**Background**

A small team enters combat robots in the heavyweight class. It needs a radio-controlled, four-wheel combat robot with a lifting scoop across its front. The robot drives under an opponent, lifts one end and pushes it away. The team builds two a year: one to fight and one spare.

**Goals**

- Lift one end of an opponent, 50 kg (490 N), at the scoop's very edge without tipping forward.
- Get under an opponent anywhere across a front at least 800 mm wide.
- Reach at least 5.5 m/s.
- Run 0.06 hours on a charge: a three-minute bout, plus driving in and out.
- Keep driving and fighting after being overturned.
- Allow any wheel to be changed in the pits within 30 minutes, with hand tools.

**Constraints**

- Class limit: 110 kg, ready to fight.
- The arena gate passes 1,050 mm. The transport trolley takes 1,200 mm of length with the scoop down.
- The floor is steel plate, with debris up to 25 mm high that the hull must clear.
- Expect ramming from every side, drops from an opponent's weapon, dust and metal chips. Bouts are indoors.
- One pull from outside, without tools and with the robot either way up, must cut all power. A light must show when the robot is live.
- The scoop must be positively locked whenever the robot is outside the arena.
- If the radio signal is lost, all drives must go to neutral.
- Materials, bought parts and outside work should stay under £12,000 a robot. There is no budget for dedicated tooling.
- Processes and suppliers are open.

## Design

x runs forward and z up, from the floor under the lift shaft.

## What 50 kg at the nose demands

**1. Put the lift shaft between the wheels, at axle height.** A scoop hinged at the hull's nose would need only about 130 N m (490 N × 0.27 m), but it would be useless once the robot is overturned. With the shaft 140 mm up, level with the axles, half a turn puts the edge on the floor at the other end of an overturned robot. The price is a reach of 697 mm and 342 N m for the opponent alone.

The arms run outside the hull, so the scoop can go right round. Its ribs stay 433 mm from the shaft, and the hull's nose reaches 419 mm.

**2. Keep mass behind the front axle.** The wheelbase is 500 mm. I estimate the centre of mass 209 mm behind the front axle. With the edge furthest out, 437 mm ahead of that axle, the robot tips at 108 kg × 209 / 437 = 51.7 kg. That margin is thin, so the batteries stand at the rear, the scoop face is 3.2 mm and the five inner ribs have windows.

**3. Make the scoop a ribbed plate.** The face is 900 × 280 mm at 37 degrees, in wear steel, with its edge ground to a 0.6 mm land. Seven 5 mm ribs back it. Each arm is a 30 mm square tube with a 2.5 mm wall. If the full lift torque of 750 N m lands on one arm, the single tube beyond its fork sees 750 × 527 / 683 = 579 N m, or about 265 MPa. S355 yields at 355 MPa.

## A lift that can be stalled by an opponent

**4. Use a gearmotor, a chain and a slipping clutch.** A ram can't turn the scoop all the way round. The opponent and the scoop's own weight need about 403 N m. The gearmotor is rated at 150 N m, and 32:11 chain teeth make that 436 N m, or about 420 N m after losses.

The clutch slips at 750 N m, when the gearmotor gives 258 N m of its 300 N m peak. A 27 kN disc spring, two friction faces and a 50 mm mean radius reach that at a friction coefficient of 0.28.

**5. Size the chain and its supports for slip.** The pull is 750 N m / 0.081 m = 9.3 kN. A 10B chain breaks at about 22 kN. A 06B chain on the same tooth counts would carry 15 kN and break at about 9 kN. The gearmotor's shaft accepts only 3 kN sideways, so a brace holds a 6205 bearing beyond the pinion and takes about seven tenths of the pull.

**6. Drop the lift shaft in from above.** A shaft carrying a 130 mm clutch can't be threaded through closed holes. All four long walls have 26 mm upright slots, and bolted bush housings bridge them. The shaft's ends are 25 mm. With both keyways cut, 750 N m on one end gives about 300 MPa in shear. Soft bar would yield, so the 42CrMo4 is bought quenched and tempered. Bronze washers pass side blows from the arm hubs into the outer walls.

## Pushing with two motors

**7. Chain both wheels of a side to one motor.** Four motors would add 7 kg, which the class limit doesn't allow. A single 10:59 stage would ask almost 17 N m of a motor that stalls at 19 N m when an opponent is on the scoop. Two stages, 10:23 and 13:59, give 10.4:1.

- Speed: 4,900 rpm × 44.4/48 / 10.4 on a 280 mm tyre is 6.4 m/s.
- Torque: with 158 kg on the wheels and a grip of 0.9, a side needs 98 N m, or 9.4 N m at the motor. That is above its 4 N m rating, so it is for seconds only.
- Chain: 98 N m on one 179 mm sprocket pulls 1.1 kN, well inside 06B.

Stock chain and brushed motors also suit the price better than special gearboxes.

**8. Let the axles tie the hull together.** Each wheel turns on two 6205 bearings round a fixed 25 mm axle, screwed to the inner and outer walls. The foam-filled kart tyres stand 35 mm beyond the hull above and below.

## Armour within 110 kg

**9. Use 4 mm wear steel for the walls.** Going to 6 mm on the four long walls would add about 9 kg. The floor is 3 mm. So is the front bulkhead, because the scoop shields it.

## Power that can be cut either way up

**10. Fit two 44.4 V, 4 Ah packs in parallel.** They hold 355 Wh. The run needs 3.5 kW × 0.06 h = 210 Wh.

**11. Put one removable link in the rear wall.** Its cable loop can be pulled either way up while the scoop is in front, and the amber lamp in the same wall goes out. The lamp has its own 1 A fuse on the plus bar: fed through the mixer board, it would go dark on a live robot if the board failed. The inner walls' tails reach 412 mm behind the shaft, 6 mm past the loop. At the outer walls' 385 mm they would leave 21 mm of it to be rammed, which could jam the link. A narrow weapon can still reach it between the tails. The tips end level with the loop's underside, so a wide bar at the loop's own height also meets it, about 3 mm before the walls. With the scoop swung to the rear, a rib stands only 27 mm behind the loop, about as far as the connector's halves overlap, so the scoop may have to be swung away first. The link lies within the scoop's sweep, so a 12 mm locking pin goes in first. It holds the scoop down, raised 45 degrees or swung to the rear.

**12. Keep every cable off the moving joints.** Motor leads are 10 mm² and the link's are 25 mm². The mixer board's supply leads pass through a tray grommet, away from the lift chain. The lamp's leads run along the floor under the gearmotor, then up the rear left corner.

## Making two a year

- **Hull, scoop plates and ribs:** laser-cut, with tabs and slots that locate them for welding. This avoids jigs.
- **Shafts, hubs, pinions and axle parts:** turned, then milled or broached where needed.
- **Mounts and housings:** 6061, milled or laser-cut and bored.
- **Wheel sprockets:** 5 mm 7075, laser-cut with twelve lightening holes.
- **Rims:** spun from 3 mm 5052 sheet.
- **Tray and board cover:** laser-cut and folded 5052.
- **Bought:** tyres, motors, controllers, packs, chains, bearings, clutch linings, disc spring, connectors, link, receiver and fasteners.

## Assembly and pit work

1. Weld the hull, with its battery box, link shelf and tabs.
2. Fit countershafts, drive motors and tensioners.
3. Fit controllers, fuses, bus bars, link socket and lamp, and lay the lamp's leads, which the gearmotor will cover.
4. Lower in the lift gearmotor with its stands and brace.
5. Drop in the lift shaft, close its chain, bolt the housings and tension the chain with the draw bolt.
6. Fit the arm hubs, then lower each wheel in on its axle and close its chain.
7. Screw on the welded scoop, ream for its dowels and fit the locking pin.
8. Fit tray, plug shelf and wiring, then the packs. The link goes in last, in the arena.

A wheel lifts out upward after its chain, one inner bolt and two outer screws are removed. For a front wheel the scoop is raised 45 degrees and pinned there before the link is pulled and the robot leaves the arena, because its arm covers the outer screws and it must stay locked in the pits. The wheel then comes out up and back, to pass the ribs. The right rear bolt comes out only with the packs removed. The left countershaft comes out only after the lift shaft.

## Check against the brief

| Target | Verdict |
|---|---|
| 50 kg at the edge | Upright, not shown: by estimate it tips at 51.7 kg and needs 403 of 420 N m. The centre of mass must be measured before release, and mass moved rearward if it lies too far forward. The margin is thin, so a full load must be lifted gently; to be tested. Overturned, missed: about 42 kg |
| 800 mm front | Met: 900 mm |
| 5.5 m/s | Met by calculation: 6.4 m/s unloaded, and at 5.5 m/s the motors still push with about 350 N, far more than rolling takes |
| 0.06 h run | Met by calculation: 210 of 355 Wh |
| Fights overturned | Drive and scoop work either way up; self-righting to be tested |
| Wheel in 30 minutes | To be tested; the right rear needs the packs out, a front one the scoop pinned at 45 degrees |
| 110 kg | Not shown: an estimated 108 kg, plus about 1.4 kg of leads. The lid and taller tips would make it 110.3 kg, a miss unless mass is saved first. To be weighed before release |
| Gate and trolley | Met: 940 mm wide, 1,095 mm long over the inner walls' tails |
| 25 mm debris | Met: 30 mm under the lowest screw heads |
| Rams, drops, dust and chips | Walls to be tested; missed from above, where the centre bay is open |
| Power cut by one pull | Met with the scoop in front; missed with it at the rear, where it works when overturned |
| Light | Met: the lamp has its own fused feed from the bus bars. Its fuse or LED can still fail, so a dark lamp alone doesn't prove that the power is off |
| Scoop lock | Met, with the pin in: the scoop's 61 N m loads it with 0.8 kN, and it bears about 31 kN in single shear |
| Neutral on signal loss | Provided by the receiver's failsafe; to be tested |
| £12,000, no tooling | Not costed: parts and outside work must be priced before release. Laser-cut tabbed plate, stock chain and brushed motors serve it. Spun rims need a former, so a spinner who already has one to suit must be found, or the rims changed |

Trade-off I accept:

- The lift has no position sensor or end stop, so the driver watches the scoop.

What must change:

- The centre bay is open on top, so chips or a blow could set the packs on fire. The walls have recesses and tabs for a lid, which must be fitted and tested under a dropped weapon, but even 3 mm polycarbonate weighs about 0.8 kg, which must first be saved elsewhere, ahead of the lift shaft to keep the tipping load.
- With the scoop at the rear, a rib can stop the link from being pulled. The link must move to midway between two ribs, where the scoop's plate stands about 110 mm behind the loop; its room inside has to be worked out and the pull tested.
- The inner walls' tips must be 56 mm high instead of 30 mm, like the outer walls', to cover the loop's height. They would still clear the scoop's ribs by 20 mm, and add about 0.1 kg.


A question for the team:

- Overturned, the scoop's weight moves to the other end, and the robot lifts only about 42 kg there. Is that enough? 50 kg would take a rear axle further back, with longer walls and chains and more weight.

I haven't drawn these changes in the model below. I won't release it without the lid, the moved link, the taller tips and the team's answer, since a rear axle further back changes the walls.

design.py (build123d, millimetres) builds the pieces and their assembly, and ends with product, the parts list, where each made piece names the folder of its shop programs. Its other words: bodies: what moves as one, the first standing still; joins: how the copies of a body hold; joints: a tree, each at 0 in the pose drawn; loose: taken away before the rest moves; couples: gears, screws, belts and cables; rolls: how it runs on the floor; cables: drawn only; order: each copy with the way it comes from, and how far; show: about six seconds of the product at work; along: threaded on before the wire is fixed; yearly: how many are made in a year; spec: the ratings, loads, sizes and flows of such a product; drives: what moves each axis; tools: tool points with their payload; tolerances: datums, sizes and fits that matter, by piece. Part 1 of 4:

FILE: design.py
"""Four-wheel heavyweight combat robot with a lifting scoop. x forward, y to the left, the origin on the floor under the lift shaft."""
import math
from collections import namedtuple

from build123d import *


# Axes. A size named _Y is a distance from the centre plane, the same on both sides.
AXIS_Z = 140  # axles and lift shaft
REAR_X, FRONT_X = -240, 260
SIDES = (-1, 1)  # right, left
CLEAR = {3: 3.4, 4: 4.5, 5: 5.5, 6: 6.6, 8: 9, 10: 11, 12: 13}  # clearance holes
PITCH = {3: 0.5, 4: 0.7, 5: 0.8, 6: 1, 8: 1.25, 10: 1.5, 12: 1.75}
EDGE = 0.5  # lead-in chamfer
RUN, PRESS, CLOSE_IN = 0.08, 0.07, 0.02  # play of a bush, its interference, and what its bore is turned over for the press
SLIP, SEAT_GRIP, HUB_GRIP = 0.04, 0.02, 0.04  # play of a keyed hub; interference of a ball bearing in a housing, and in a wheel
SNUG = 0.02  # play of an arm hub, and of a bearing that is pushed on by hand
DOWEL_D, DOWEL_L = 8, 14  # ISO 2338; their holes are reamed through both pieces at once
TAB_PLAY = 0.3  # in laser-cut slots

# Hull
WALL_T, WALL_H, FLOOR_T, BULKHEAD_T = 4, 210, 3, 3  # the scoop shields the bulkhead
INNER_Y, OUTER_Y = 195, 396  # inside faces of the walls
BAY_Y, HULL_Y = INNER_Y + WALL_T, OUTER_Y + WALL_T
FLOOR_Z = AXIS_Z - WALL_H / 2 + FLOOR_T  # top of the floor
NOSE_X, NOSE_H, BROW_X = 418, 44, 306  # front tip, its height, front top corner
TAIL_X, TAIL_H, CROWN_X = -385, 56, -298  # rear tip, its height, rear top corner
INNER_TAIL = (-412, 30)  # the inner walls' rear tip and its height: past the link's loop, and inside the scoop's sweep
HEEL_X = -265  # rear bottom corner of the outer wall
OUTER_RECESS, INNER_RECESS, CROSS_RECESS = 154, 304, 216  # let in for floor and lid
SHAFT_SLOT, SHAFT_HOLE = 26, 28  # the lift shaft drops in from above, and runs clear of the slot's end
WING_HOLE = 110  # saves mass and lets debris out
CROSS_WALLS = ((CROWN_X, WALL_T), (BROW_X - BULKHEAD_T, BULKHEAD_T))  # rear wall and bulkhead: back face, thickness
BAY_X = (CROWN_X + WALL_T, BROW_X - BULKHEAD_T)
CROSS_TAB = 50
KEY_HOLE = 8  # a hexagon key reaches the axle's end screw
LID_TAB, LID_TAB_T, LID_TAB_W, LID_TAB_Y, LID_TAB_Z = 30, 3, 32, 127, 241
LID_NUT_X, WELD_NUT_AF, WELD_NUT_H = 18, 14, 6.5

# Scoop
SCOOP_W, FACE_L, FACE_T, SLOPE = 900, 280, 3.2, 37
EDGE_X, EDGE_Z, LAND = 683, 1.5, 0.6  # the scoop's edge, and the land left on it
LIP_H, LIP_TOP = 46, 211
RIBS, RIB_T = 7, 5
RIB_Y = [(k / (RIBS - 1) - 0.5) * (SCOOP_W - RIB_T) for k in range(RIBS)]
RIB_BACK, RIB_EAR, RIB_KNEE, RIB_HEEL, RIB_SOLE, RIB_TOE = 433, 203, 108, 565, 2, 16  # corners of a rib
RIB_TAB = (93, 201)  # up the face from the edge
RIB_HOLE, RIB_HOLES, RIB_HOLE_DEPTH = 32, (100, 149, 198), 37  # lightening holes: up the face, and under it
RIB_WINDOW, RIB_WINDOWS, RIB_WINDOW_DEPTH, RIB_WINDOW_R = (50, 42), (112, 172, 232), 35, 10  # in the inner ribs, to keep mass off the nose
PLUG_HOLE, PLUG_WELDS, FACE_PLUG_T = 14, (70, 231), 2.5  # a slug is welded into each hole over an inner rib
TUBE, TUBE_WALL, TUBE_R = 30, 2.5, 3.5
DROOP = 2  # the arms lie this far below level with the scoop on the floor
ARM_FROM, ARM_TO, ARM_Y, CAP_T = 22, 468, 455, 3
FORK_FROM, FORK_TO = -55, 156
FLANGE_D, FLANGE_T, FLANGE_BOSS, FLANGE_L = 186, 8, 116, 19
FLANGE_POCKET, FLANGE_WEB = 102, 5
FLANGE_CIRCLE, FLANGE_ANGLES = 160, (45, 90, 135, 225, 270, 315)  # eight places: the arm covers one, the locking pin takes one
DOWEL_ANGLES = (202.5, 292.5)
LOCK_D, LOCK_HOLE, LOCK_GRIP, LOCK_TIP, LOCK_HANDLE = 12, 12.2, 25, 10, (18, 28, 20)  # ball lock pin; its handle: shoulder, knob, height
LOCK_LIFTS, LOCK_DRAWN = (0, 45, 180), 100  # it holds the scoop down, raised for work, or swung to the rear
FLANGE_SINK, FLANGE_SINK_D = 4, 11
DISC_Y, DISC_T, DISC_HOLE, DISC_CIRCLE = 406, 6, 24, 114  # the disc behind the flange, with its lightening holes; a spanner goes in between it and the wall
FLANGE_Y = DISC_Y + DISC_T
FORK_Y = FLANGE_Y + FLANGE_L + TUBE / 2
JOURNAL, JOURNAL_Y, END_RECESS, END_RECESS_D = 45, 331, 8.5, 33  # boss of the arm hub
BOSS_SPIGOT, BOSS_FLAT, BOSS_BEVEL, BOSS_COLLAR, BOSS_SET_Y = 60, 26, 3, 76, 345  # the flat clocks the disc to the keys
HUB_WASHER_D, HUB_PLAY = 72, 0.5  # a side blow goes through this washer into the outer wall; the play takes the welded hull's scatter

# Lift shaft and its bearings
LIFT_D, LIFT_MID_D, LIFT_BODY, LIFT_MID_Y = 25, 30, 32, 175  # ends, clutch seat, bar as drawn
LIFT_END_Y = FLANGE_Y - END_RECESS
Key = namedtuple("Key", "w h length shaft hub")  # DIN 6885 A, with the depths of both keyways
LIFT_KEY, PINION_KEY, SPROCKET_KEY = Key(8, 7, 63, 4, 3.3), Key(5, 5, 28, 3, 2.3), Key(5, 5, 18, 3, 2.3)
ARM_KEY_Y, CLUTCH_KEY_Y = 363.5, 127.5
BUSH_WALL, BUSH_LIP = 3.5, 3
INNER_BLOCK_T, INNER_BLOCK_BOLTS, INNER_BLOCK_EAR = 12, (60, 60), 9
OUTER_BLOCK_T, OUTER_BLOCK_BOLTS, OUTER_BLOCK_EAR, OUTER_BLOCK_D = 16, (96, 26), 8, 64
THRUST_D, THRUST_T, COLLAR_D, COLLAR_L, END_PLAY = 40, 2, 38, 12, 0.8  # the collars hold the shaft only while the hubs are off

# Roller chains to ISO 606
Chain = namedtuple("Chain", "pitch roller inside link pin width height tooth")
CHAIN_06B = Chain(9.525, 6.35, 5.72, 8.53, 3.28, 13.5, 8.26, 5.3)
CHAIN_10B = Chain(15.875, 10.16, 9.65, 13.28, 5.08, 19.6, 14.73, 9.1)

# Lift drive
LIFT_TEETH, LIFT_PINION_TEETH, LIFT_LINKS, LIFT_CHAIN_Y, LIFT_SPROCKET_T = 32, 11, 38, 144, 8
GEARBOX_ANGLE = 200  # where the gearmotor lies, seen from the lift shaft
CLUTCH_D, CLUTCH_FLANGE_T, LINING_T, PRESSURE_T, CLUTCH_SEAT, CLUTCH_L = 130, 9, 3, 6, 63, 65
CLUTCH_BACK, CLUTCH_STEP = 92, 3  # the flange thins toward its rim to pass the countershaft
CLUTCH_Y = LIFT_CHAIN_Y + LIFT_SPROCKET_T / 2 + LINING_T + CLUTCH_FLANGE_T  # back of the flange
PRESSURE_AT = CLUTCH_FLANGE_T + 2 * LINING_T + LIFT_SPROCKET_T
CLUTCH_THREAD, CLUTCH_PITCH, CLUTCH_SEAT_L, CLUTCH_RELIEF, CLUTCH_THREAD_TO, CLUTCH_NOSE = 60, 2, 33.5, 4, 50, 50
CLUTCH_SET_AT = 58
FLUTE_D, FLUTES = 10, (61, 4, 45)  # the pressure plate's lugs slide in these: circle, count, first angle
SPRING_D, SPRING_BORE, SPRING_T, SPRING_H = 125, 64, 5, 6.2  # DIN 2093 B 125, 8.5 high when free: 27 kN
RING_NUT_D, RING_NUT_T = 80, 11  # DIN 981 KM12
GEARBOX_Y, GEARBOX_D, GEARBOX_L, GEARBOX_RATIO = 99, 90, 120, 64
GEARBOX_PILOT, GEARBOX_CIRCLE, GEARBOX_SHAFT, GEARBOX_SHAFT_L, GEARBOX_KEY = 60, 76, 25, 75, (6, 56)  # the key: from, to
LIFT_MOTOR_D, LIFT_MOTOR_L, LIFT_MOTOR_SHIELD = 80, 135, 28  # the cradle grips its front end shield
LIFT_PINION_HUB, LIFT_PINION_NECK, LIFT_PINION_L, LIFT_PINION_SET_AT = 46, 38.5, 52, 37  # the necks clear the chain's plates
LIFT_PINION_ROW = (8.5, 8.5 + CHAIN_10B.tooth)  # its teeth, from its outer end
STAND_T, STAND_X, CRADLE_X, STAND_TOP, CRADLE_Y = 12, (-176, -66), (-166, -54), 173, -40
STAND_FEET, MOUNT_BUFFERS, CRADLE_BUFFERS = (-152, -116, -80), (-145, -112), (-178, -80)
CRADLE_HORN, CRADLE_STEP, CRADLE_SLIT, CRADLE_SCREW_X = (-188, 145), (-69, 118), 2, -62
BRACE_OFF, BRACE_T, BRACE_H, BRACE_PITCH = 54, 16, 112, 44  # ties the gearbox mount to the wall, behind the pinion
BRACE_WALL_ROWS = (-26, 0, BRACE_PITCH)  # its screws in the wall, above the pinion's axis; the lowest clears the rear chain's clip
PINION_BEARING, PINION_BEARING_Y, BRACE_EYE, BRACE_LIP = (25, 52, 15), 158, 68, (46, 2)  # 6205-2RS in the brace's arm
SLIDE_BACK, SLIDE_AHEAD = 8, 1.5  # gearmotor, stands and brace slide as one: 13 mm of chain, 2 %

# Wheel drive
WHEEL_TEETH, PINION_TEETH, WHEEL_LINKS, WHEEL_SPROCKET_T = 59, 13, 92, 5
REAR_CHAIN_Y, FRONT_CHAIN_Y = 215, 232  # the clips of their joining links face away from each other
COUNTER_X, COUNTER_Z = (REAR_X + FRONT_X) / 2, 80
COUNTER_TEETH, MOTOR_TEETH, MOTOR_LINKS, MOTOR_CHAIN_Y, MOTOR_ANGLE = 23, 10, 44, 171, 9
SMALL_BEARING = (15, 32, 9)  # 6002-2RS
HOUSING_D, HOUSING_T, HOUSING_SPIGOT, HOUSING_L, HOUSING_LIP, HOUSING_BOLTS, HOUSING_EAR = 52, 8, 46, 14, 26, 68, 8
COUNTER_D, COUNTER_BODY, COUNTER_FROM, COUNTER_SHOULDER, COUNTER_FLOAT = 15, 20, 164, 241, 1
COUNTER_HUB, COUNTER_SPACER_L, PINION_HUB = 32, 8, 28
HOUSING_BORE = SMALL_BEARING[1] - SEAT_GRIP
INNER_BEARING_Y = INNER_Y - HOUSING_T + HOUSING_L - SMALL_BEARING[2]
OUTER_BEARING_Y = OUTER_Y - HOUSING_L
PINION_Y = INNER_BEARING_Y + SMALL_BEARING[2] + COUNTER_SPACER_L
COUNTER_HUB_L = INNER_BEARING_Y - COUNTER_SPACER_L - COUNTER_FROM
SPROCKET_KEY_Y, PINION_KEY_Y = COUNTER_FROM + COUNTER_HUB_L / 2 + 1, (PINION_Y + COUNTER_SHOULDER) / 2
MOTOR_Y, MOTOR_D, MOTOR_L = 156, 90, 130
MOTOR_PILOT, MOTOR_CIRCLE, MOTOR_SHAFT, MOTOR_SHAFT_L, MOTOR_KEY = 25, 63, 12, 32, (10, 30)
MOTOR_SPROCKET_HUB, MOTOR_SPROCKET_L = 20, 22
MOUNT_L, MOUNT_W, MOUNT_T, MOUNT_GAP, MOUNT_BOLTS, MOUNT_SLIDE = 84, 96, 6, 66, (62, 81), 4
MOUNT_NOTCH = (40, 26)  # a spanner reaches the front tensioner's bolt
TENSIONER_D, TENSIONER_FOOT_T = 26, 4
ROLLER, CORE_STEM = (10, TENSIONER_D, 12), 14  # 3000-2RS
TENSIONER_BACK, TENSIONER_TRAVELS = 3, (-20, 10, -35)  # off the chain, and into it (rear, guide, front): over a pitch of take-up
TENSIONER_X, GUIDE_RUN = -122, 105  # behind the countershaft; along the chain from the pinion

# Wheels
TYRE_Y, TYRE_W, TYRE_CROWN, TYRE_TREAD, TYRE_SHOULDER = 312, 134, 2, 98, 124
TYRE_RIBS, TYRE_GRIP = (120, 114), 3  # radii of the moulded rings on the sidewall; the bead is so much under its seat
TYRE_DIMPLE, TYRE_DIMPLE_Y, TYRE_DIMPLE_ANGLES = (4, 3), 36, (20, 140, 260)  # wear marks in the tread
RIM_D, RIM_T, RIM_HALF_W, RIM_LIP, RIM_R = 127, 3, 57, 146, 6  # 5 inch bead seat
WHEEL_BEARING = (25, 52, 15)  # 6205-2RS with C3 play: its tight seat closes the raceway by 0.01
HUB_FROM, HUB_TO, HUB_D, HUB_WAIST, HUB_BORE, HUB_FLANGE, HUB_FLANGE_T = 207, 345, 62, 52, 44, 100, 12
HUB_CIRCLE = 84  # three M8, opened from a kart's 58 to clear the bearings
RIM_HOLE, SPACER_D, SPACER_L = HUB_D + 0.4, HUB_FLANGE, FRONT_CHAIN_Y - REAR_CHAIN_Y
HUB_SEAT_Y = FRONT_CHAIN_Y + WHEEL_SPROCKET_T / 2
BEARING_Y = (HUB_FROM + 1, HUB_TO - 1 - WHEEL_BEARING[2])
AXLE_D, AXLE_COLLAR, AXLE_TO = 25, 32, 382
SUPPORT_D, SUPPORT_T, SUPPORT_CIRCLE = 78, 12, 62
SPROCKET_HOLE, SPROCKET_HOLES, SPROCKET_CIRCLE = 24, 12, 136

# Electrics. The tray's sizes lie along its own edges.
SHEET_T, BEND_R = 2, 2
BUFFER_D, BUFFER_H, BUFFER_STUD = 20, 20, 18
TRAY_TURN, TRAY_U, TRAY_V = -15, (-254, -25), (-110, 104)
UPRIGHT_U, UPRIGHT_H = (-250, -118), 50
Plug = namedtuple("Plug", "length width height poles nose screws hole")  # a mated pair; the screws hold the half at -x
SB50, SB175 = Plug(81, 36, 16, 16, 15, ((-18, 0), (-37, 0)), 3.6), Plug(133, 55, 25.4, 25.4, 27, ((-28, -14.3), (-28, 14.3)), 6.6)
RED_PLUGS = ((-196, -72), (-135, -24), (-95, 6), (-52, 10))
TRAY_SLOT, TRAY_SLOT_R, TRAY_SLOT_OFF, GROMMET_WALL = (33, 29), 8, 57.5, 1.5  # cable slots beyond the red plugs
RECEIVER, RECEIVER_AT = (46, 22, 22), (-40, -74)
BOARD, BOARD_R, BOARD_AT, BOARD_HOLES = (64, 104, 1.6), 2, (-196, 44), (54, 94)
BOARD_SOCKETS = {"supply": (1, 26), "receiver": (1, -24), "right": (-1, -24), "lift": (-1, 0), "left": (-1, 24)}  # edge, place along it
POST_LOW, POST_HIGH, POST_AF, POST_THREAD, COVER_SKIRT = 8, 20, 5.5, 6, 12
PACK, PACK_AT, PACK_LEADS = (88, 44, 138), (-216, -128), (10, 24)  # their mass in the rear keeps the tail down; leads under the top
BOX, BOX_WALL, BOX_R, BOX_H = 100, 2, 4, 90  # the packs stand 52 proud of it for the fingers
PAD, PAD_T, PAD_GAP = (40, 84), 6, 4  # under and over the packs, squeezed to the gap
SIDE_PAD, SIDE_PAD_T = (80, 70), 4  # they line the box without squeezing the packs
LID, LID_T, LID_POST, LID_POST_PITCH, LID_POST_L = (44, 132), 4, 12, 116, PACK[2] + 2 * PAD_GAP
SHELF_T, SHELF_Z, SHELF_TAB_Y = 8, 212, (-50, 60)
SHELF_OUTLINE = ((300, -72), (262, -100), (228, -138), (192, -128), (196, -56), (156, -38), (146, 58), (184, 126), (300, 82))
GREY_PLUGS, GREY_TURN = ((226, -92), (190, 2), (178, 82)), 56  # right, lift and left motor; screwed flat
LINK_Y, LINK_Z, LINK_PROUD, LINK_PLAY = 32, 147, 20, 1.5  # the link stands out of the rear wall, between the tails
LINK_X = CROWN_X - LINK_PROUD + SB175.length / 2
LINK_SHELF, LINK_LOOP_R = (92, SB175.width + 2 * LINK_PLAY, 4), 34
LAMP_AT, LAMP_D, LAMP_L = (180, 218), 12, 24  # in the rear wall
CLIP_AT = (-94, 195)
P_CLIP_NYLON_D = 15  # diameter of the cable or bundle that it holds
P_CLIP_NYLON_W = 12  # width of the band
P_CLIP_NYLON_T = 1.4  # thickness of the band
P_CLIP_NYLON_BEND = 1  # inner radius of the upper leg's bend
P_CLIP_NYLON_HOLE = 5.3  # screw hole
P_CLIP_NYLON_HX = 15.5  # from the cable's axis to the screw
P_CLIP_NYLON_END = 21.5  # from the cable's axis to the legs' end
CLIP_LEGS = 2 * P_CLIP_NYLON_T + 0.2
CONTROLLER, CONTROLLER_X, CONTROLLER_Y, CONTROLLER_EAR = (64, 64, 28), -248, (-26, 42, 110), 39
BUS_BAR, BUS_BAR_AT, BUS_STUDS = (24, 110, 12), ((-4, -91), (-4, 40)), (-30, -10, 10, 30)
FUSE, FUSE_AT, FUSE_EAR = (60, 84, 30), (52, 0), 37
LUG_D, MAIN_LUG_D, LUG_L, LUG_Z = 9, 12, 14, 16

# Screws: head diameter, head height, key
HEADS = {"cap": {6: (10, 6, 5), 8: (13, 8, 6)},
         "button": {3: (5.7, 1.65, 2), 4: (7.6, 2.2, 2.5), 5: (9.5, 2.75, 3), 6: (10.5, 3.3, 4), 8: (14, 4.4, 5), 10: (17.5, 5.5, 6)},
         "sunk": {6: (13.44, 3.72, 4), 10: (22.4, 6.2, 6)},
         "hex": {6: (10, 4, 0), 8: (13, 5.3, 0), 10: (16, 6.4, 0), 12: (18, 7.5, 0)}}
NUTS = {3: (5.5, 2.4, 4), 4: (7, 3.2, 5), 5: (8, 4.7, 6.2), 6: (10, 5.2, 7)}  # across flats, height of the hexagon, height with the insert
Washer = namedtuple("Washer", "bore outside t")
END_WASHER, COUNTER_WASHER, RIM_WASHER, SHELF_WASHER = Washer(10.5, 30, 2.5), Washer(5.3, 20, 1.2), Washer(8.4, 16, 1.6), Washer(8.4, 24, 2)
TENSIONER_WASHER, PLAIN_WASHER, DRAW_WASHER, CLIP_WASHER = Washer(6.4, 18, 1.6), Washer(6.4, 12, 1.6), Washer(10.5, 20, 2), Washer(5.3, 10, 1)

LOW, HIGH = (Align.CENTER, Align.CENTER, Align.MIN), (Align.CENTER, Align.CENTER, Align.MAX)


def polar(r, angle, about=(0, 0)):
    return (about[0] + r * math.cos(math.radians(angle)), about[1] + r * math.sin(math.radians(angle)))


def turned(point, angle, about=(0, 0)):
    return polar(point[1], angle + 90, polar(point[0], angle, about))


def grid(w, h):
    return [(i * w / 2, j * h / 2) for i in (-1, 1) for j in (-1, 1)]


def ring(d, count, first=0):
    return [polar(d / 2, first + 360 * k / count) for k in range(count)]


def zero_of(function, low, high):
    """Where a rising function passes zero."""
    for _ in range(30):
        middle = (low + high) / 2
        low, high = (low, middle) if function(middle) > 0 else (middle, high)
    return middle


# Chain runs, each drawn about its first sprocket

def pitch_radius(chain, teeth):
    return chain.pitch / 2 / math.sin(math.pi / teeth)


def heading(a, b):
    """The direction of the run from wheel a to wheel b, each (x, y, radius); a wheel outside the loop has a negative radius."""
    return math.degrees(math.atan2(b[1] - a[1], b[0] - a[0]) + math.asin((a[2] - b[2]) / math.dist(a[:2], b[:2])))


def chain_pins(chain, links, wheels, first):
    """The pins, anticlockwise from the angle first on the first wheel, and how much chain is over."""
    legs, angle = [], first
    for wheel, following in zip(wheels + wheels[:1], wheels[1:] + [wheels[0], None]):
        leaves = heading(wheel, following) - 90 if following else first
        wrap = (leaves - angle) % math.copysign(360, wheel[2])
        legs.append((math.radians(wrap) * wheel[2], lambda t, w=wheel, a=angle, b=wrap: polar(w[2], a + t * b, w)))
        if following:
            p, q = polar(wheel[2], leaves, wheel), polar(following[2], leaves, following)
            legs.append((math.dist(p, q), lambda t, p=p, q=q: (p[0] + t * (q[0] - p[0]), p[1] + t * (q[1] - p[1]))))
        angle = leaves
    total = sum(length for length, _ in legs)

    def point(s):
        s %= total
        for length, leg in legs:
            if s <= length:
                break
            s -= length
        return leg(s / length)

    pins, s = [point(0)], 0
    for _ in range(links):
        s = zero_of(lambda t: math.dist(point(t), pins[-1]) - chain.pitch, s, s + 1.2 * chain.pitch)
        pins.append(point(s))
    return pins[:-1], s - total


def gap_angle(pins, wheel):
    """Which way one tooth gap of that wheel points."""
    x, y = min(pins, key=lambda p: abs(math.dist(p, wheel[:2]) - wheel[2]))
    return math.degrees(math.atan2(y - wheel[1], x - wheel[0]))


def closed_chain(chain, links, wheels_for, first, low, high):
    """The wheels, set so that the chain closes without slack, and its pins."""
    wheels = wheels_for(zero_of(lambda setting: -chain_pins(chain, links, wheels_for(setting), first)[1], low, high))
    return wheels, chain_pins(chain, links, wheels, first)[0]


RIDE = TENSIONER_D / 2 + CHAIN_06B.height / 2 + 0.3  # pins from a tensioner's centre
WHEEL_RUN, WHEEL_PINS = closed_chain(CHAIN_06B, WHEEL_LINKS, lambda down: [
    (0, 0, pitch_radius(CHAIN_06B, PINION_TEETH)), (TENSIONER_X, 111 - down, -RIDE),
    (REAR_X - COUNTER_X, AXIS_Z - COUNTER_Z, pitch_radius(CHAIN_06B, WHEEL_TEETH))], 90 - 3 * 360 / PINION_TEETH, 1, 25)
MOTOR_RUN, MOTOR_PINS = closed_chain(CHAIN_06B, MOTOR_LINKS, lambda reach: [
    (0, 0, pitch_radius(CHAIN_06B, COUNTER_TEETH)), (*polar(reach, MOTOR_ANGLE), pitch_radius(CHAIN_06B, MOTOR_TEETH))], 90 + 6 * 360 / COUNTER_TEETH, 110, 150)
LIFT_RUN, LIFT_PINS = closed_chain(CHAIN_10B, LIFT_LINKS, lambda reach: [
    (0, 0, pitch_radius(CHAIN_10B, LIFT_TEETH)), (*polar(reach, GEARBOX_ANGLE), pitch_radius(CHAIN_10B, LIFT_PINION_TEETH))], 0, 112, 135)
MOTOR_AT = (COUNTER_X + MOTOR_RUN[1][0], COUNTER_Z + MOTOR_RUN[1][1])
GEARBOX_AT = (LIFT_RUN[1][0], AXIS_Z + LIFT_RUN[1][1])
GUIDE = turned((GUIDE_RUN, RIDE - WHEEL_RUN[0][2]), heading(*WHEEL_RUN[:2]))
TENSIONERS = [(COUNTER_X + way * p[0], COUNTER_Z + p[1]) for way, p in ((1, WHEEL_RUN[1]), (1, GUIDE), (-1, WHEEL_RUN[1]))]
MOUNT_SCREWS = [turned(p, MOTOR_ANGLE, MOTOR_AT) for p in grid(*MOUNT_BOLTS)]
HOUSING_SCREWS = [(COUNTER_X + way * HOUSING_BOLTS / 2, COUNTER_Z) for way in (-1, 1)]
OUTER_BLOCK_SCREWS = [(x, AXIS_Z + z) for x, z in grid(*OUTER_BLOCK_BOLTS)]
INNER_BLOCK_SCREWS = [(x, AXIS_Z + z) for x, z in grid(*INNER_BLOCK_BOLTS)]
BRACE_SCREWS = [(GEARBOX_AT[0] - BRACE_OFF, GEARBOX_AT[1] + k * BRACE_PITCH) for k in (-1, 0, 1)]
BRACE_WALL_SCREWS = [(GEARBOX_AT[0] - BRACE_OFF, GEARBOX_AT[1] + up) for up in BRACE_WALL_ROWS]
BRACE_DOWELS = [(GEARBOX_AT[0] - BRACE_OFF, GEARBOX_AT[1] + way * BRACE_PITCH / 2) for way in (-1, 1)]
DRAW_BOLT_AT = (PINION_BEARING_Y + PINION_BEARING[2] / 2, GEARBOX_AT[1])  # in the rear wall
LOCK_PLACES = [polar(FLANGE_CIRCLE / 2, 180 - DROOP + lift, (0, AXIS_Z)) for lift in LOCK_LIFTS]

# Places of the electrics
STAND_FLOOR_HOLES = [(x, y) for y in (GEARBOX_Y + STAND_T / 2, CRADLE_Y) for x in STAND_FEET]
BUFFERS = [(x, GEARBOX_Y + STAND_T / 2) for x in MOUNT_BUFFERS] + [(x, CRADLE_Y) for x in CRADLE_BUFFERS]
LID_POSTS = [(PACK_AT[0], PACK_AT[1] + side * LID_POST_PITCH / 2) for side in SIDES]
SHELF_SCREWS = [(BAY_X[1] - LID_NUT_X, y) for y in SHELF_TAB_Y]
LINK_SCREWS = [(LINK_X - u, LINK_Y - v) for u, v in SB175.screws]
UNIT_SCREWS = ([(CONTROLLER_X + way * CONTROLLER_EAR, y) for y in CONTROLLER_Y for way in (-1, 1)]
               + [(x, y + way * (BUS_BAR[1] / 2 - 6)) for x, y in BUS_BAR_AT for way in (-1, 1)]
               + [(FUSE_AT[0] + way * FUSE_EAR, FUSE_AT[1]) for way in (-1, 1)])
RED_SCREWS = [turned(screw, -90, at) for at in RED_PLUGS for screw in SB50.screws]
GREY_SCREWS = [turned(screw, GREY_TURN, at) for at in GREY_PLUGS for screw in SB50.screws]
BOARD_POSTS = [(BOARD_AT[0] + u, BOARD_AT[1] + v) for u, v in grid(*BOARD_HOLES)]


# Features that many pieces share

def half_section(*corners):
    """A sketch to revolve about z, through corners (diameter, z) or (diameter, z, chamfer)."""
    points, flat = [], [Vector(c[0] / 2, c[1]) for c in corners]
    for k, corner in enumerate(corners):
        here, neighbours = flat[k], (flat[k - 1], flat[(k + 1) % len(flat)])
        points += [here + (other - here).normalized() * corner[2] for other in neighbours] if len(corner) > 2 else [here]
    with BuildSketch(Plane.XZ) as section:
        Polygon(*points, align=None)
    return section.sketch


def sleeve(outside, bore, length, edge=EDGE):
    with BuildPart() as part:
        revolve(half_section((bore, 0, edge), (outside, 0, edge), (outside, length, edge), (bore, length, edge)), Axis.Z)
    return part.part


def circles(d, places, mode=Mode.SUBTRACT):
    with Locations(*places):
        Circle(d / 2, mode=mode)


def slide_slots(d, places):
    """For the screws that the lift's gearmotor slides on."""
    with Locations(*[(x + (SLIDE_AHEAD - SLIDE_BACK) / 2, y) for x, y in places]):
        SlotCenterToCenter(SLIDE_AHEAD + SLIDE_BACK, d, mode=Mode.SUBTRACT)


def holes(d, depth, places):
    """Holes down the z axis of each place."""
    with Locations(*places):
        Cylinder(d / 2, depth, align=HIGH, mode=Mode.SUBTRACT)


def pilot_depth(size, depth):
    return depth + 3 * PITCH[size]


def blind_threads(size, depth, places):
    holes(size, depth, places)
    holes(size - PITCH[size], pilot_depth(size, depth), places)


def facing(point, way):
    return Location(Plane(point, z_dir=way))


def hub_keyway(key, bore, length, count=1):
    with PolarLocations(0, count):
        Box(bore / 2 + key.hub, key.w, length, align=(Align.MIN, Align.CENTER, Align.MIN), mode=Mode.SUBTRACT)


def shaft_keyway(key, d, z, way=1):
    with BuildSketch(Plane((way * (d / 2 - key.shaft), 0, z), x_dir=(0, 0, 1), z_dir=(way, 0, 0))) as seat:
        SlotOverall(key.length, key.w)
    extrude(seat.sketch, key.shaft, mode=Mode.SUBTRACT)


def tip_diameter(chain, teeth):
    return round(2 * pitch_radius(chain, teeth) + 0.42 * chain.pitch, 1)


def toothed(chain, teeth):
    """A sprocket's outline to ISO 606, with a gap along x."""
    r, tip_r = pitch_radius(chain, teeth), tip_diameter(chain, teeth) / 2
    seat, flank, spread = 0.51 * chain.roller, 0.12 * chain.roller * (teeth + 2), 110 + 45 / teeth
    seat_end, centre = polar(seat, spread, (r, 0)), polar(seat + flank, spread, (r, 0))
    on_flank = lambda t: polar(flank, spread + 180 + t, centre)
    sweep = zero_of(lambda t: math.hypot(*on_flank(t)) - tip_r, 0, 45)
    half = [seat_end, on_flank(sweep / 2), on_flank(sweep)]
    one = [*[(x, -y) for x, y in half[::-1]], (r - seat, 0), *half, polar(tip_r, 180 / teeth)]
    points = [turned(p, 360 * k / teeth) for k in range(teeth) for p in one]
    with BuildSketch() as outline:
        with BuildLine():
            for k in range(0, len(points), 2):
                ThreePointArc(points[k], points[k + 1], points[(k + 2) % len(points)])
        make_face()
    return outline.sketch


def cut_teeth(chain, teeth, z, length):
    with BuildSketch(Plane.XY.offset(z)) as gaps:
        Circle(tip_diameter(chain, teeth) / 2 + 1)
        add(toothed(chain, teeth), mode=Mode.SUBTRACT)
    extrude(gaps.sketch, length, mode=Mode.SUBTRACT)


# Hull: wear steel, laser-cut and welded. The walls are drawn as they stand, x forward and y up.

def wall_outline(heel, recess, tail=(TAIL_X, TAIL_H)):
    top, bottom = AXIS_Z + WALL_H / 2, AXIS_Z - WALL_H / 2
    with BuildSketch() as outline:
        Polygon((NOSE_X, AXIS_Z + NOSE_H / 2), (BROW_X, top), (CROWN_X, top), (tail[0], AXIS_Z + tail[1] / 2),
                (tail[0], AXIS_Z - tail[1] / 2), (heel, bottom), (BROW_X, bottom), (NOSE_X, AXIS_Z - NOSE_H / 2), align=None)
        with Locations((0, top), (0, bottom)):
            Rectangle(recess + TAB_PLAY, 2 * FLOOR_T, mode=Mode.SUBTRACT)
        with Locations((0, top)):
            SlotCenterToCenter(WALL_H, SHAFT_SLOT, rotation=90, mode=Mode.SUBTRACT)
    return outline.sketch


def make_outer_wall():
    with BuildPart() as wall:
        with BuildSketch():
            add(wall_outline(HEEL_X, OUTER_RECESS))
            circles(JOURNAL + 2, [(0, AXIS_Z)])
            for x in (REAR_X, FRONT_X):
                circles(KEY_HOLE, [(x, AXIS_Z)])
                circles(CLEAR[8], [(x + u, AXIS_Z + v) for u, v in ring(SUPPORT_CIRCLE, 4)])
            circles(CLEAR[6], OUTER_BLOCK_SCREWS + HOUSING_SCREWS)
            circles(LOCK_HOLE + TAB_PLAY, LOCK_PLACES)
        extrude(amount=WALL_T)
    return wall.part


def make_inner_wall():
    with BuildPart() as wall:
        with BuildSketch():
            add(wall_outline(CROWN_X, INNER_RECESS, INNER_TAIL))
            circles(SHAFT_HOLE, [(0, AXIS_Z)])
            circles(CLEAR[8], INNER_BLOCK_SCREWS)
            slide_slots(CLEAR[8], BRACE_WALL_SCREWS)
            circles(CLEAR[5], [CLIP_AT])
            circles(CLEAR[12], [(REAR_X, AXIS_Z), (FRONT_X, AXIS_Z)])
            circles(HOUSING_SPIGOT + TAB_PLAY, [(COUNTER_X, COUNTER_Z)])
            circles(CLEAR[6], HOUSING_SCREWS)
            with Locations(*MOUNT_SCREWS):  # the motor slides to tension its chain
                SlotCenterToCenter(MOUNT_SLIDE, CLEAR[6], rotation=MOTOR_ANGLE, mode=Mode.SUBTRACT)
            for (x, z), travel in zip(TENSIONERS, TENSIONER_TRAVELS):
                with Locations((x, z + (travel - math.copysign(TENSIONER_BACK, travel)) / 2)):
                    SlotCenterToCenter(abs(travel) + TENSIONER_BACK, CLEAR[6], rotation=90, mode=Mode.SUBTRACT)
            for x, thickness in CROSS_WALLS:
                with Locations((x + thickness / 2, AXIS_Z)):
                    Rectangle(thickness + TAB_PLAY, CROSS_TAB + TAB_PLAY, mode=Mode.SUBTRACT)
        extrude(amount=WALL_T)
    return wall.part


def cross_outline():
    with BuildSketch() as outline:
        with Locations((0, FLOOR_Z)):
            Rectangle(2 * INNER_Y, WALL_H - FLOOR_T, align=(Align.CENTER, Align.MIN))
        with Locations((0, AXIS_Z)):
            Rectangle(2 * BAY_Y, CROSS_TAB)
        with Locations((0, AXIS_Z + WALL_H / 2)):
            Rectangle(CROSS_RECESS, 2 * FLOOR_T, mode=Mode.SUBTRACT)
    return outline.sketch


def make_cross_wall():
    """The front bulkhead."""
    with BuildPart() as wall:
        extrude(cross_outline(), BULKHEAD_T)
    return wall.part


def make_rear_wall():
    with BuildPart() as wall:
        with BuildSketch():
            add(cross_outline())
            with Locations((LINK_Y, LINK_Z - LINK_SHELF[2])):  # window for the link and its shelf
                Rectangle(LINK_SHELF[1] + TAB_PLAY, LINK_SHELF[2] + SB175.height + LINK_PLAY, align=(Align.CENTER, Align.MIN), mode=Mode.SUBTRACT)
            circles(CLEAR[10], [DRAW_BOLT_AT])
            circles(LAMP_D + TAB_PLAY, [LAMP_AT])
        extrude(amount=WALL_T)
    return wall.part


def make_link_shelf():
    """Welded into the rear wall's window."""
    with BuildPart() as shelf:
        with BuildSketch():
            Rectangle(*LINK_SHELF[:2], align=(Align.MIN, Align.CENTER))
            fillet(vertices().group_by(Axis.X)[-1], 8)
            circles(CLEAR[6], [(x - CROWN_X, y - LINK_Y) for x, y in LINK_SCREWS])
        extrude(amount=LINK_SHELF[2])
    return shelf.part


def make_floor():
    """Its wings reach between the tyres to the outer walls"""
    left = [(BROW_X, INNER_Y), (INNER_RECESS / 2, INNER_Y), (INNER_RECESS / 2, BAY_Y), (OUTER_RECESS / 2, OUTER_Y), (OUTER_RECESS / 2, HULL_Y)]
    left += [(-x, y) for x, y in left[:0:-1]] + [(CROWN_X, INNER_Y)]
    with BuildPart() as floor:
        with BuildSketch():
            Polygon(*left, *[(x, -y) for x, y in left[::-1]], align=None)
            circles(WING_HOLE, [(0, side * (BAY_Y + OUTER_Y) / 2) for side in SIDES])
            slide_slots(CLEAR[6], STAND_FLOOR_HOLES)
            circles(CLEAR[4], UNIT_SCREWS)
            circles(CLEAR[6], LID_POSTS)
        extrude(amount=FLOOR_T)
    return floor.part


def make_lid_tab():
    with BuildPart() as tab:
        with BuildSketch():
            Rectangle(LID_TAB, LID_TAB_T, align=Align.MIN)
            Rectangle(LID_TAB_T, LID_TAB, align=Align.MIN)
        extrude(amount=LID_TAB_W / 2, both=True)
        holes(CLEAR[8], LID_TAB_T, [facing((LID_NUT_X, 0, 0), (0, -1, 0))])
    return tab.part


def make_weld_nut():
    with BuildPart() as nut:
        with BuildSketch():
            RegularPolygon(WELD_NUT_AF / 2, 6, major_radius=False)
            circles(8, [(0, 0)])
        extrude(amount=WELD_NUT_H)
    return nut.part


# Scoop and arms

def on_face(up, under):
    """The point that lies so far up the face from its edge, and so far under its front."""
    return turned((up, under), 180 - SLOPE, (EDGE_X, EDGE_Z))


def on_arm(x, z):
    return turned((x, z), -DROOP, (0, AXIS_Z))


LIP_X = on_face(FACE_L, FACE_T)[0] - WALL_T


def make_scoop_face():
    """x runs up from the edge; the front lies on z = 0."""
    with BuildPart() as face:
        with BuildSketch():
            Rectangle(FACE_L, SCOOP_W, align=(Align.MIN, Align.CENTER))
            with Locations(*[(sum(RIB_TAB) / 2, y) for y in RIB_Y]):
                Rectangle(RIB_TAB[1] - RIB_TAB[0] + TAB_PLAY, RIB_T + TAB_PLAY, mode=Mode.SUBTRACT)
            circles(PLUG_HOLE, [(x, y) for x in PLUG_WELDS for y in (-SCOOP_W / 2, *RIB_Y[1:-1], SCOOP_W / 2)])
        extrude(amount=FACE_T)
        with BuildSketch(Plane.XZ):  # the edge is ground to lie flat on the floor
            Polygon((0, LAND), ((FACE_T - LAND) / math.tan(math.radians(SLOPE)), FACE_T), (0, FACE_T), align=None)
        extrude(amount=SCOOP_W / 2, both=True, mode=Mode.SUBTRACT)
    return face.part


def make_face_plug():
    with BuildPart() as plug:
        Cylinder((PLUG_HOLE - TAB_PLAY) / 2, FACE_PLUG_T, align=LOW)
    return plug.part


def make_scoop_lip():
    with BuildPart() as lip:
        Box(SCOOP_W, LIP_H, WALL_T, align=(Align.CENTER, Align.MAX, Align.MIN))
    return lip.part


def rib_outline():
    seat = LIP_TOP - LIP_H
    under_lip = FACE_L - (on_face(FACE_L, FACE_T)[1] - seat) / math.sin(math.radians(SLOPE))
    toe = on_face(RIB_TOE, FACE_T)
    with BuildSketch() as outline:
        Polygon((toe[0], RIB_SOLE), toe, on_face(RIB_TAB[0], FACE_T), on_face(RIB_TAB[0], 0), on_face(RIB_TAB[1], 0), on_face(RIB_TAB[1], FACE_T),
                on_face(under_lip, FACE_T), (LIP_X, seat), (LIP_X, LIP_TOP), (RIB_BACK, RIB_EAR), (RIB_BACK, RIB_KNEE), (RIB_HEEL, RIB_SOLE), align=None)
    return outline.sketch


def make_scoop_rib():
    with BuildPart() as rib:
        with BuildSketch():
            add(rib_outline())
            with Locations(*[Location(on_face(up, RIB_WINDOW_DEPTH), -SLOPE) for up in RIB_WINDOWS]):
                RectangleRounded(*RIB_WINDOW, RIB_WINDOW_R, mode=Mode.SUBTRACT)
        extrude(amount=RIB_T)
    return rib.part


def make_end_rib():
    with BuildPart() as rib:
        with BuildSketch():
            add(rib_outline())
            circles(RIB_HOLE, [on_face(up, RIB_HOLE_DEPTH) for up in RIB_HOLES])
            with Locations(Location(on_arm(ARM_TO + CAP_T, 0), -DROOP)):  # the arm's end lies in this notch
                Rectangle(2 * TUBE, TUBE + TAB_PLAY, align=(Align.MAX, Align.CENTER), mode=Mode.SUBTRACT)
        extrude(amount=RIB_T)
    return rib.part


def box_tube(length):
    with BuildPart() as tube:
        with BuildSketch(Plane.YZ):
            RectangleRounded(TUBE, TUBE, TUBE_R)
            RectangleRounded(TUBE - 2 * TUBE_WALL, TUBE - 2 * TUBE_WALL, TUBE_R - TUBE_WALL, mode=Mode.SUBTRACT)
        extrude(amount=length)
    return tube.part


def make_arm_tube():
    return box_tube(ARM_TO - ARM_FROM)


def make_fork_tube():
    return box_tube(FORK_TO - FORK_FROM)


def make_arm_cap():
    with BuildPart() as cap:
        with BuildSketch():
            RectangleRounded(TUBE, TUBE, TUBE_R)
        extrude(amount=CAP_T)
    return cap.part


FLANGE_HOLES = [polar(FLANGE_CIRCLE / 2, angle) for angle in FLANGE_ANGLES]
FLANGE_DOWELS = [polar(FLANGE_CIRCLE / 2, angle) for angle in DOWEL_ANGLES]
FLANGE_LOCK = (-FLANGE_CIRCLE / 2, 0)
DISC_DOWELS = [(x, -y) for x, y in FLANGE_DOWELS]  # the disc faces the other way
COLLAR_TO = FLANGE_Y - HULL_Y - THRUST_T - HUB_PLAY


def make_arm_flange():
    """The forks are tacked to it while it is screwed to its hub, so that both sides match."""
    floor = FLANGE_L - FLANGE_WEB
    with BuildPart() as flange:
        revolve(half_section((0, floor), (FLANGE_POCKET, floor, 2), (FLANGE_POCKET, 0, EDGE), (FLANGE_D, 0, 1), (FLANGE_D, FLANGE_T, 1),
                             (FLANGE_BOSS, FLANGE_T, 1), (FLANGE_BOSS, FLANGE_L, 1), (0, FLANGE_L)), Axis.Z)
        for d, depth, places in ((CLEAR[6], FLANGE_T, FLANGE_HOLES), (FLANGE_SINK_D, FLANGE_SINK, FLANGE_HOLES),
                                 (DOWEL_D, FLANGE_T, FLANGE_DOWELS), (LOCK_HOLE, FLANGE_T, [FLANGE_LOCK])):
            holes(d, depth, [(x, y, FLANGE_T) for x, y in places])
    return flange.part


def flatted(grow=0):
    """The boss's spigot."""
    with BuildSketch() as outline:
        Circle(BOSS_SPIGOT / 2 + grow)
        with Locations((BOSS_FLAT + grow, 0)):
            Rectangle(BOSS_SPIGOT, BOSS_SPIGOT, align=(Align.MIN, Align.CENTER), mode=Mode.SUBTRACT)
    return outline.sketch


def make_hub_disc():
    """The arm flange is screwed and dowelled to it."""
    with BuildPart() as disc:
        with BuildSketch():
            Circle(FLANGE_D / 2)
            add(flatted(TAB_PLAY / 2), mode=Mode.SUBTRACT)
            circles(6, FLANGE_HOLES)  # M6
            circles(DOWEL_D, DISC_DOWELS)
            circles(LOCK_HOLE, [FLANGE_LOCK])
            circles(DISC_HOLE, ring(DISC_CIRCLE, 8))
        extrude(amount=DISC_T)
    return disc.part


def make_hub_boss():
    """Keyed twice to the lift shaft, it runs in the outer bush. The disc's outer face lies on z = 0; it is welded in the spigot's bevel and round the collar."""
    length = FLANGE_Y - JOURNAL_Y
    with BuildPart() as boss:
        revolve(half_section((END_RECESS_D, 0, EDGE), (BOSS_SPIGOT, 0, BOSS_BEVEL), (BOSS_SPIGOT, DISC_T), (BOSS_COLLAR, DISC_T), (BOSS_COLLAR, COLLAR_TO, EDGE),
                             (JOURNAL - RUN, COLLAR_TO), (JOURNAL - RUN, length, 1), (LIFT_D, length, 1), (LIFT_D, END_RECESS), (END_RECESS_D, END_RECESS)), Axis.Z)
        with Locations((BOSS_FLAT, 0)):
            Box(BOSS_SPIGOT, BOSS_SPIGOT, DISC_T, align=(Align.MIN, Align.CENTER, Align.MIN), mode=Mode.SUBTRACT)
        hub_keyway(LIFT_KEY, LIFT_D, length, 2)
        holes(8, (JOURNAL - LIFT_D) / 2 - LIFT_KEY.hub, [facing((JOURNAL / 2, 0, FLANGE_Y - BOSS_SET_Y), (1, 0, 0))])  # M8
    return boss.part


def make_hub_washer():
    return make_washer(JOURNAL + 0.3, HUB_WASHER_D, THRUST_T)


def make_locking_pin():
    """Its two balls are left out"""
    shoulder, knob, high = LOCK_HANDLE
    with BuildPart() as pin:
        revolve(half_section((0, -LOCK_GRIP - LOCK_TIP), (LOCK_D, -LOCK_GRIP - LOCK_TIP, 1.5), (LOCK_D, 0), (shoulder, 0), (shoulder, high - 7), (knob, high - 7, 2),
                             (knob, high, 2), (8, high), (8, high + 4, EDGE), (0, high + 4)), Axis.Z)
    return pin.part


# Lift shaft, bearings and clutch

END_THREAD = 22
LIFT_KEY_SEATS = ((LIFT_D, -ARM_KEY_Y), (LIFT_D, ARM_KEY_Y), (LIFT_MID_D, CLUTCH_KEY_Y))


def make_lift_shaft():
    # From bar that is bought quenched and tempered, 42CrMo4+QT of 28 to 32 HRC, and cut as sold; it is listed as plain 42CrMo4
    journal, seat, middle = LIFT_D - RUN, LIFT_D - SNUG, LIFT_MID_D - SLIP
    with BuildPart() as shaft:
        revolve(half_section((0, -LIFT_END_Y), (seat, -LIFT_END_Y, 1), (seat, -JOURNAL_Y), (journal, 1 - JOURNAL_Y), (journal, -LIFT_MID_Y), (LIFT_BODY, 7 - LIFT_MID_Y),
                             (LIFT_BODY, CLUTCH_Y - CLUTCH_L), (middle, CLUTCH_Y - CLUTCH_L), (middle, LIFT_MID_Y - 5), (journal, LIFT_MID_Y), (journal, JOURNAL_Y - 1),
                             (seat, JOURNAL_Y), (seat, LIFT_END_Y, 1), (0, LIFT_END_Y)), Axis.Z)
        for way in (-1, 1):
            for d, y in LIFT_KEY_SEATS:
                shaft_keyway(LIFT_KEY, d, y, way)
        blind_threads(10, END_THREAD, [facing((0, 0, side * LIFT_END_Y), (0, 0, side)) for side in SIDES])
    return shaft.part


def flanged_bush(bore, length):
    outside = bore + 2 * BUSH_WALL
    with BuildPart() as bush:
        revolve(half_section((bore + CLOSE_IN, -BUSH_LIP, EDGE), (outside + 6, -BUSH_LIP, EDGE), (outside + 6, 0), (outside + PRESS, 0),
                             (outside + PRESS, length - EDGE, EDGE), (bore + CLOSE_IN, length - EDGE, EDGE)), Axis.Z)
    return bush.part


def make_inner_bush():
    return flanged_bush(LIFT_D, INNER_BLOCK_T)


def make_outer_bush():
    return flanged_bush(JOURNAL, OUTER_BLOCK_T)


def make_inner_bush_housing():
    with BuildPart() as block:
        with BuildSketch() as outline:
            Rectangle(*INNER_BLOCK_BOLTS)
            circles(2 * INNER_BLOCK_EAR, grid(*INNER_BLOCK_BOLTS), Mode.ADD)
            fillet(outline.vertices().filter_by(lambda v: min(abs(v.X), abs(v.Y)) < INNER_BLOCK_BOLTS[0] / 2 - 1), 6)
            circles(LIFT_D + 2 * BUSH_WALL, [(0, 0)])
            circles(8, grid(*INNER_BLOCK_BOLTS))  # M8
        extrude(amount=INNER_BLOCK_T)
        chamfer(block.edges().filter_by(GeomType.CIRCLE).sort_by(SortBy.LENGTH)[-2:].sort_by(Axis.Z)[0], EDGE)
    return block.part


def eared(d, ears, r):
    """A boss with tangent flanks out to its ears."""
    corners = sorted([(0, d / 2, d / 2), (0, -d / 2, d / 2), *[(x, y, r) for x, y in ears]], key=lambda c: math.atan2(c[1], c[0]))
    wheels = [(0, 0, size) if x == 0 else (x, y, size) for x, y, size in corners]
    runs = [heading(a, b) - 90 for a, b in zip(wheels, wheels[1:] + wheels[:1])]
    with BuildSketch() as outline:
        with BuildLine():
            for k, wheel in enumerate(wheels):
                following = wheels[(k + 1) % len(wheels)]
                RadiusArc(polar(wheel[2], runs[k - 1], wheel), polar(wheel[2], runs[k], wheel), -wheel[2])
                Line(polar(wheel[2], runs[k], wheel), polar(following[2], runs[k], following))
        make_face()
    return outline.sketch


def make_outer_bush_housing():
    with BuildPart() as block:
        with BuildSketch():
            add(eared(OUTER_BLOCK_D, grid(*OUTER_BLOCK_BOLTS), OUTER_BLOCK_EAR))
            circles(JOURNAL + 2 * BUSH_WALL, [(0, 0)])
            circles(6, grid(*OUTER_BLOCK_BOLTS))  # M6
        extrude(amount=OUTER_BLOCK_T)
        chamfer(block.edges().filter_by(GeomType.CIRCLE).sort_by(SortBy.LENGTH)[-2:].sort_by(Axis.Z)[0], EDGE)
    return block.part


def make_thrust_washer():
    return make_washer(LIFT_D + 0.3, THRUST_D, THRUST_T)


def make_shaft_collar():
    with BuildPart() as collar:
        add(sleeve(COLLAR_D, LIFT_D, COLLAR_L))
        holes(6, COLLAR_D / 2, [facing((COLLAR_D / 2, 0, COLLAR_L / 2), (1, 0, 0))])  # M6
    return collar.part


FLUTE_FROM = PRESSURE_AT - LINING_T / 2


def flutes(width):
    """Round-bottomed, and open outward."""
    with BuildSketch() as sketch:
        with PolarLocations(FLUTES[0] / 2 + FLUTE_D / 2, *FLUTES[1:]):
            SlotCenterToCenter(FLUTE_D, width)
    return sketch.sketch

def make_clutch_hub():
    relief, thread_from = CLUTCH_THREAD - 1.5 * CLUTCH_PITCH, CLUTCH_SEAT_L + CLUTCH_RELIEF
    with BuildPart() as hub:
        revolve(half_section((LIFT_MID_D, 0, 1), (CLUTCH_BACK, 0), (CLUTCH_BACK + 2 * CLUTCH_STEP, CLUTCH_STEP), (CLUTCH_D, CLUTCH_STEP, EDGE),
                             (CLUTCH_D, CLUTCH_FLANGE_T, EDGE), (CLUTCH_SEAT, CLUTCH_FLANGE_T), (CLUTCH_SEAT, CLUTCH_SEAT_L),
                             (relief, CLUTCH_SEAT_L), (relief, thread_from), (CLUTCH_THREAD, thread_from), (CLUTCH_THREAD, CLUTCH_THREAD_TO, 1.5),
                             (CLUTCH_NOSE, CLUTCH_THREAD_TO), (CLUTCH_NOSE, CLUTCH_L, 1), (LIFT_MID_D, CLUTCH_L, EDGE)), Axis.Z)
        hub_keyway(LIFT_KEY, LIFT_MID_D, CLUTCH_L, 2)
        extrude(Pos(0, 0, FLUTE_FROM) * flutes(FLUTE_D), CLUTCH_L, mode=Mode.SUBTRACT)
        holes(8, CLUTCH_NOSE / 2, [facing((0, CLUTCH_NOSE / 2, CLUTCH_SET_AT), (0, 1, 0))])  # M8
    return hub.part


def make_clutch_lining():
    with BuildPart() as lining:
        with BuildSketch():
            Circle(CLUTCH_D / 2 - 1)
            circles(CLUTCH_SEAT + 1, [(0, 0)])
        extrude(amount=LINING_T)
    return lining.part


def make_lift_sprocket():
    with BuildPart() as sprocket:
        with BuildSketch():
            add(toothed(CHAIN_10B, LIFT_TEETH))
            circles(CLUTCH_SEAT + TAB_PLAY, [(0, 0)])
        extrude(amount=LIFT_SPROCKET_T)
    return sprocket.part


def make_pressure_plate():
    with BuildPart() as plate:
        with BuildSketch():
            Circle(CLUTCH_D / 2)
            circles(CLUTCH_SEAT + TAB_PLAY, [(0, 0)])
            add(flutes(FLUTE_D - 2 * TAB_PLAY))  # lugs
        extrude(amount=PRESSURE_T)
    return plate.part


def make_disc_spring():
    with BuildPart() as spring:
        revolve(half_section((SPRING_D, 0), (SPRING_D, SPRING_T), (SPRING_BORE + 2, SPRING_H), (SPRING_BORE, SPRING_H),
                             (SPRING_BORE, SPRING_H - SPRING_T), (SPRING_D - 2, 0)), Axis.Z)
    return spring.part


def make_ring_nut():
    with BuildPart() as nut:
        revolve(half_section((CLUTCH_THREAD, 0), (RING_NUT_D, 0, 2), (RING_NUT_D, RING_NUT_T, EDGE), (CLUTCH_THREAD, RING_NUT_T)), Axis.Z)
        with PolarLocations(RING_NUT_D / 2, 4):
            Box(6, 7, RING_NUT_T, align=LOW, mode=Mode.SUBTRACT)
    return nut.part


# Lift gearmotor and its stands

FOOT_THREAD, BUFFER_THREAD, BRACE_THREAD, CRADLE_THREAD, DRAW_THREAD = 15, 20, 16, 20, 25
BRACE_Y = GEARBOX_Y + STAND_T
BRACE_L = INNER_Y - BRACE_Y
GEARBOX_SCREWS = [(GEARBOX_AT[0] + u, GEARBOX_AT[1] + v) for u, v in ring(GEARBOX_CIRCLE, 4, 45)]
CRADLE_BORE, SLIT_Z = LIFT_MOTOR_D + SLIP, GEARBOX_AT[1] - CRADLE_SLIT / 2


def stand_threads(buffers):
    blind_threads(6, FOOT_THREAD, [facing((x, FLOOR_Z, STAND_T / 2), (0, -1, 0)) for x in STAND_FEET])
    blind_threads(6, BUFFER_THREAD, [facing((x, STAND_TOP, STAND_T / 2), (0, 1, 0)) for x in buffers])


def make_gearbox_mount():
    with BuildPart() as plate:
        with BuildSketch() as outline:
            with Locations((STAND_X[0], FLOOR_Z)):
                Rectangle(STAND_X[1] - STAND_X[0], STAND_TOP - FLOOR_Z, align=Align.MIN)
            chamfer(outline.vertices(), 3)
            circles(GEARBOX_PILOT + 0.1, [GEARBOX_AT])
            circles(CLEAR[8], GEARBOX_SCREWS + BRACE_SCREWS)
            circles(DOWEL_D, BRACE_DOWELS)
        extrude(amount=STAND_T)
        stand_threads(MOUNT_BUFFERS)
    return plate.part


def cradle_outline():
    (back, front), (horn_x, horn_z), (step_x, step_z) = CRADLE_X, CRADLE_HORN, CRADLE_STEP
    with BuildSketch() as outline:
        Polygon((back, FLOOR_Z), (front, FLOOR_Z), (front, step_z), (step_x, step_z), (step_x, STAND_TOP), (horn_x, STAND_TOP), (horn_x, horn_z),
                (back, horn_z + horn_x - back), align=None)
        circles(CRADLE_BORE, [GEARBOX_AT])
    return outline.sketch


def make_motor_cradle():
    """A screw across its slit draws it tight round the motor."""
    with BuildPart() as plate:
        extrude(cradle_outline(), STAND_T)
        stand_threads(CRADLE_BUFFERS)
        holes(CLEAR[6], CRADLE_STEP[1] - SLIT_Z, [facing((CRADLE_SCREW_X, CRADLE_STEP[1], STAND_T / 2), (0, 1, 0))])
        blind_threads(6, CRADLE_THREAD, [facing((CRADLE_SCREW_X, SLIT_Z, STAND_T / 2), (0, 1, 0))])
        with Locations((GEARBOX_AT[0], SLIT_Z)):
            Box(CRADLE_BORE, CRADLE_SLIT, STAND_T, align=Align.MIN, mode=Mode.SUBTRACT)
    return plate.part


BRACE_ENDS = [(-BRACE_OFF, k * BRACE_PITCH) for k in (-1, 0, 1)]
BRACE_WALL_ENDS = [(-BRACE_OFF, -up) for up in BRACE_WALL_ROWS]  # the brace's y points down
BRACE_PINS = [(-BRACE_OFF, way * BRACE_PITCH / 2, 0) for way in (-1, 1)]
BRACE_SEAT, BRACE_BORE = PINION_BEARING_Y - BRACE_Y, PINION_BEARING[1] - SEAT_GRIP
BRACE_ARM = (BRACE_SEAT - BRACE_LIP[1], BRACE_SEAT + PINION_BEARING[2] + 1)
DRAW_HOLE = (-BRACE_OFF - BRACE_T / 2, 0, DRAW_BOLT_AT[0] - BRACE_Y)


def make_gearbox_brace():
    """A web from mount to wall, with an arm that carries the end of the gearmotor's shaft and takes seven tenths of the chain's pull of 9 kN."""
    with BuildPart() as brace:
        with BuildSketch(Plane.XY.offset(BRACE_ARM[0])) as arm:
            Circle(BRACE_EYE / 2)
            Rectangle(BRACE_OFF, BRACE_EYE, align=(Align.MAX, Align.CENTER))
            with Locations((-BRACE_OFF, 0)):
                Rectangle(BRACE_T, BRACE_H)
            fillet(arm.vertices().filter_by(lambda v: v.X < -BRACE_EYE / 2 and abs(v.Y) < BRACE_H / 2 - 1), 10)
            circles(BRACE_LIP[0], [(0, 0)])
        extrude(amount=BRACE_ARM[1] - BRACE_ARM[0])
        with Locations((-BRACE_OFF, 0)):
            Box(BRACE_T, BRACE_H, BRACE_L, align=LOW)
        revolve(half_section((0, BRACE_SEAT), (BRACE_BORE, BRACE_SEAT), (BRACE_BORE, BRACE_ARM[1] - EDGE), (BRACE_BORE + 2 * EDGE, BRACE_ARM[1]), (0, BRACE_ARM[1])),
                Axis.Z, mode=Mode.SUBTRACT)
        blind_threads(8, BRACE_THREAD, [facing((x, y, 0), (0, 0, -1)) for x, y in BRACE_ENDS] + [(x, y, BRACE_L) for x, y in BRACE_WALL_ENDS])
        holes(DOWEL_D, DOWEL_L, [facing(at, (0, 0, -1)) for at in BRACE_PINS])
        blind_threads(10, DRAW_THREAD, [facing(DRAW_HOLE, (-1, 0, 0))])
    return brace.part


def lugs(places, d=LUG_D):
    """Crimp barrels that the leads end in."""
    with Locations(*places):
        Cylinder(d / 2, LUG_L, align=HIGH)


def motor_lugs(d, length):
    return [facing((way * 10, d / 2 + 8, 12 - length), (0, 1, 0)) for way in (-1, 1)]


def motor_can(d, front, back, shield=10):
    """A can between two end shields, from z = -front to -back."""
    revolve(half_section((0, -front), (d, -front, 1), (d, -front - shield), (d - 1.5, -front - shield), (d - 1.5, 24 - back), (d, 24 - back), (d, -back, 3), (0, -back)), Axis.Z)


def keyed_shaft(d, length, key_w, key_from, key_to):
    with BuildPart() as shaft:
        revolve(half_section((0, -20), (d, -20), (d, length, EDGE), (0, length)), Axis.Z)
        with Locations((0, 0, key_from)):
            Box(d / 2 + 0.37 * key_w, key_w, key_to - key_from, align=(Align.MIN, Align.CENTER, Align.MIN))
    return shaft.part


LIFT_MOTOR_LUGS = [facing((way * 10, 0, -GEARBOX_L - LIFT_MOTOR_L - 6), (0, 0, -1)) for way in (-1, 1)]
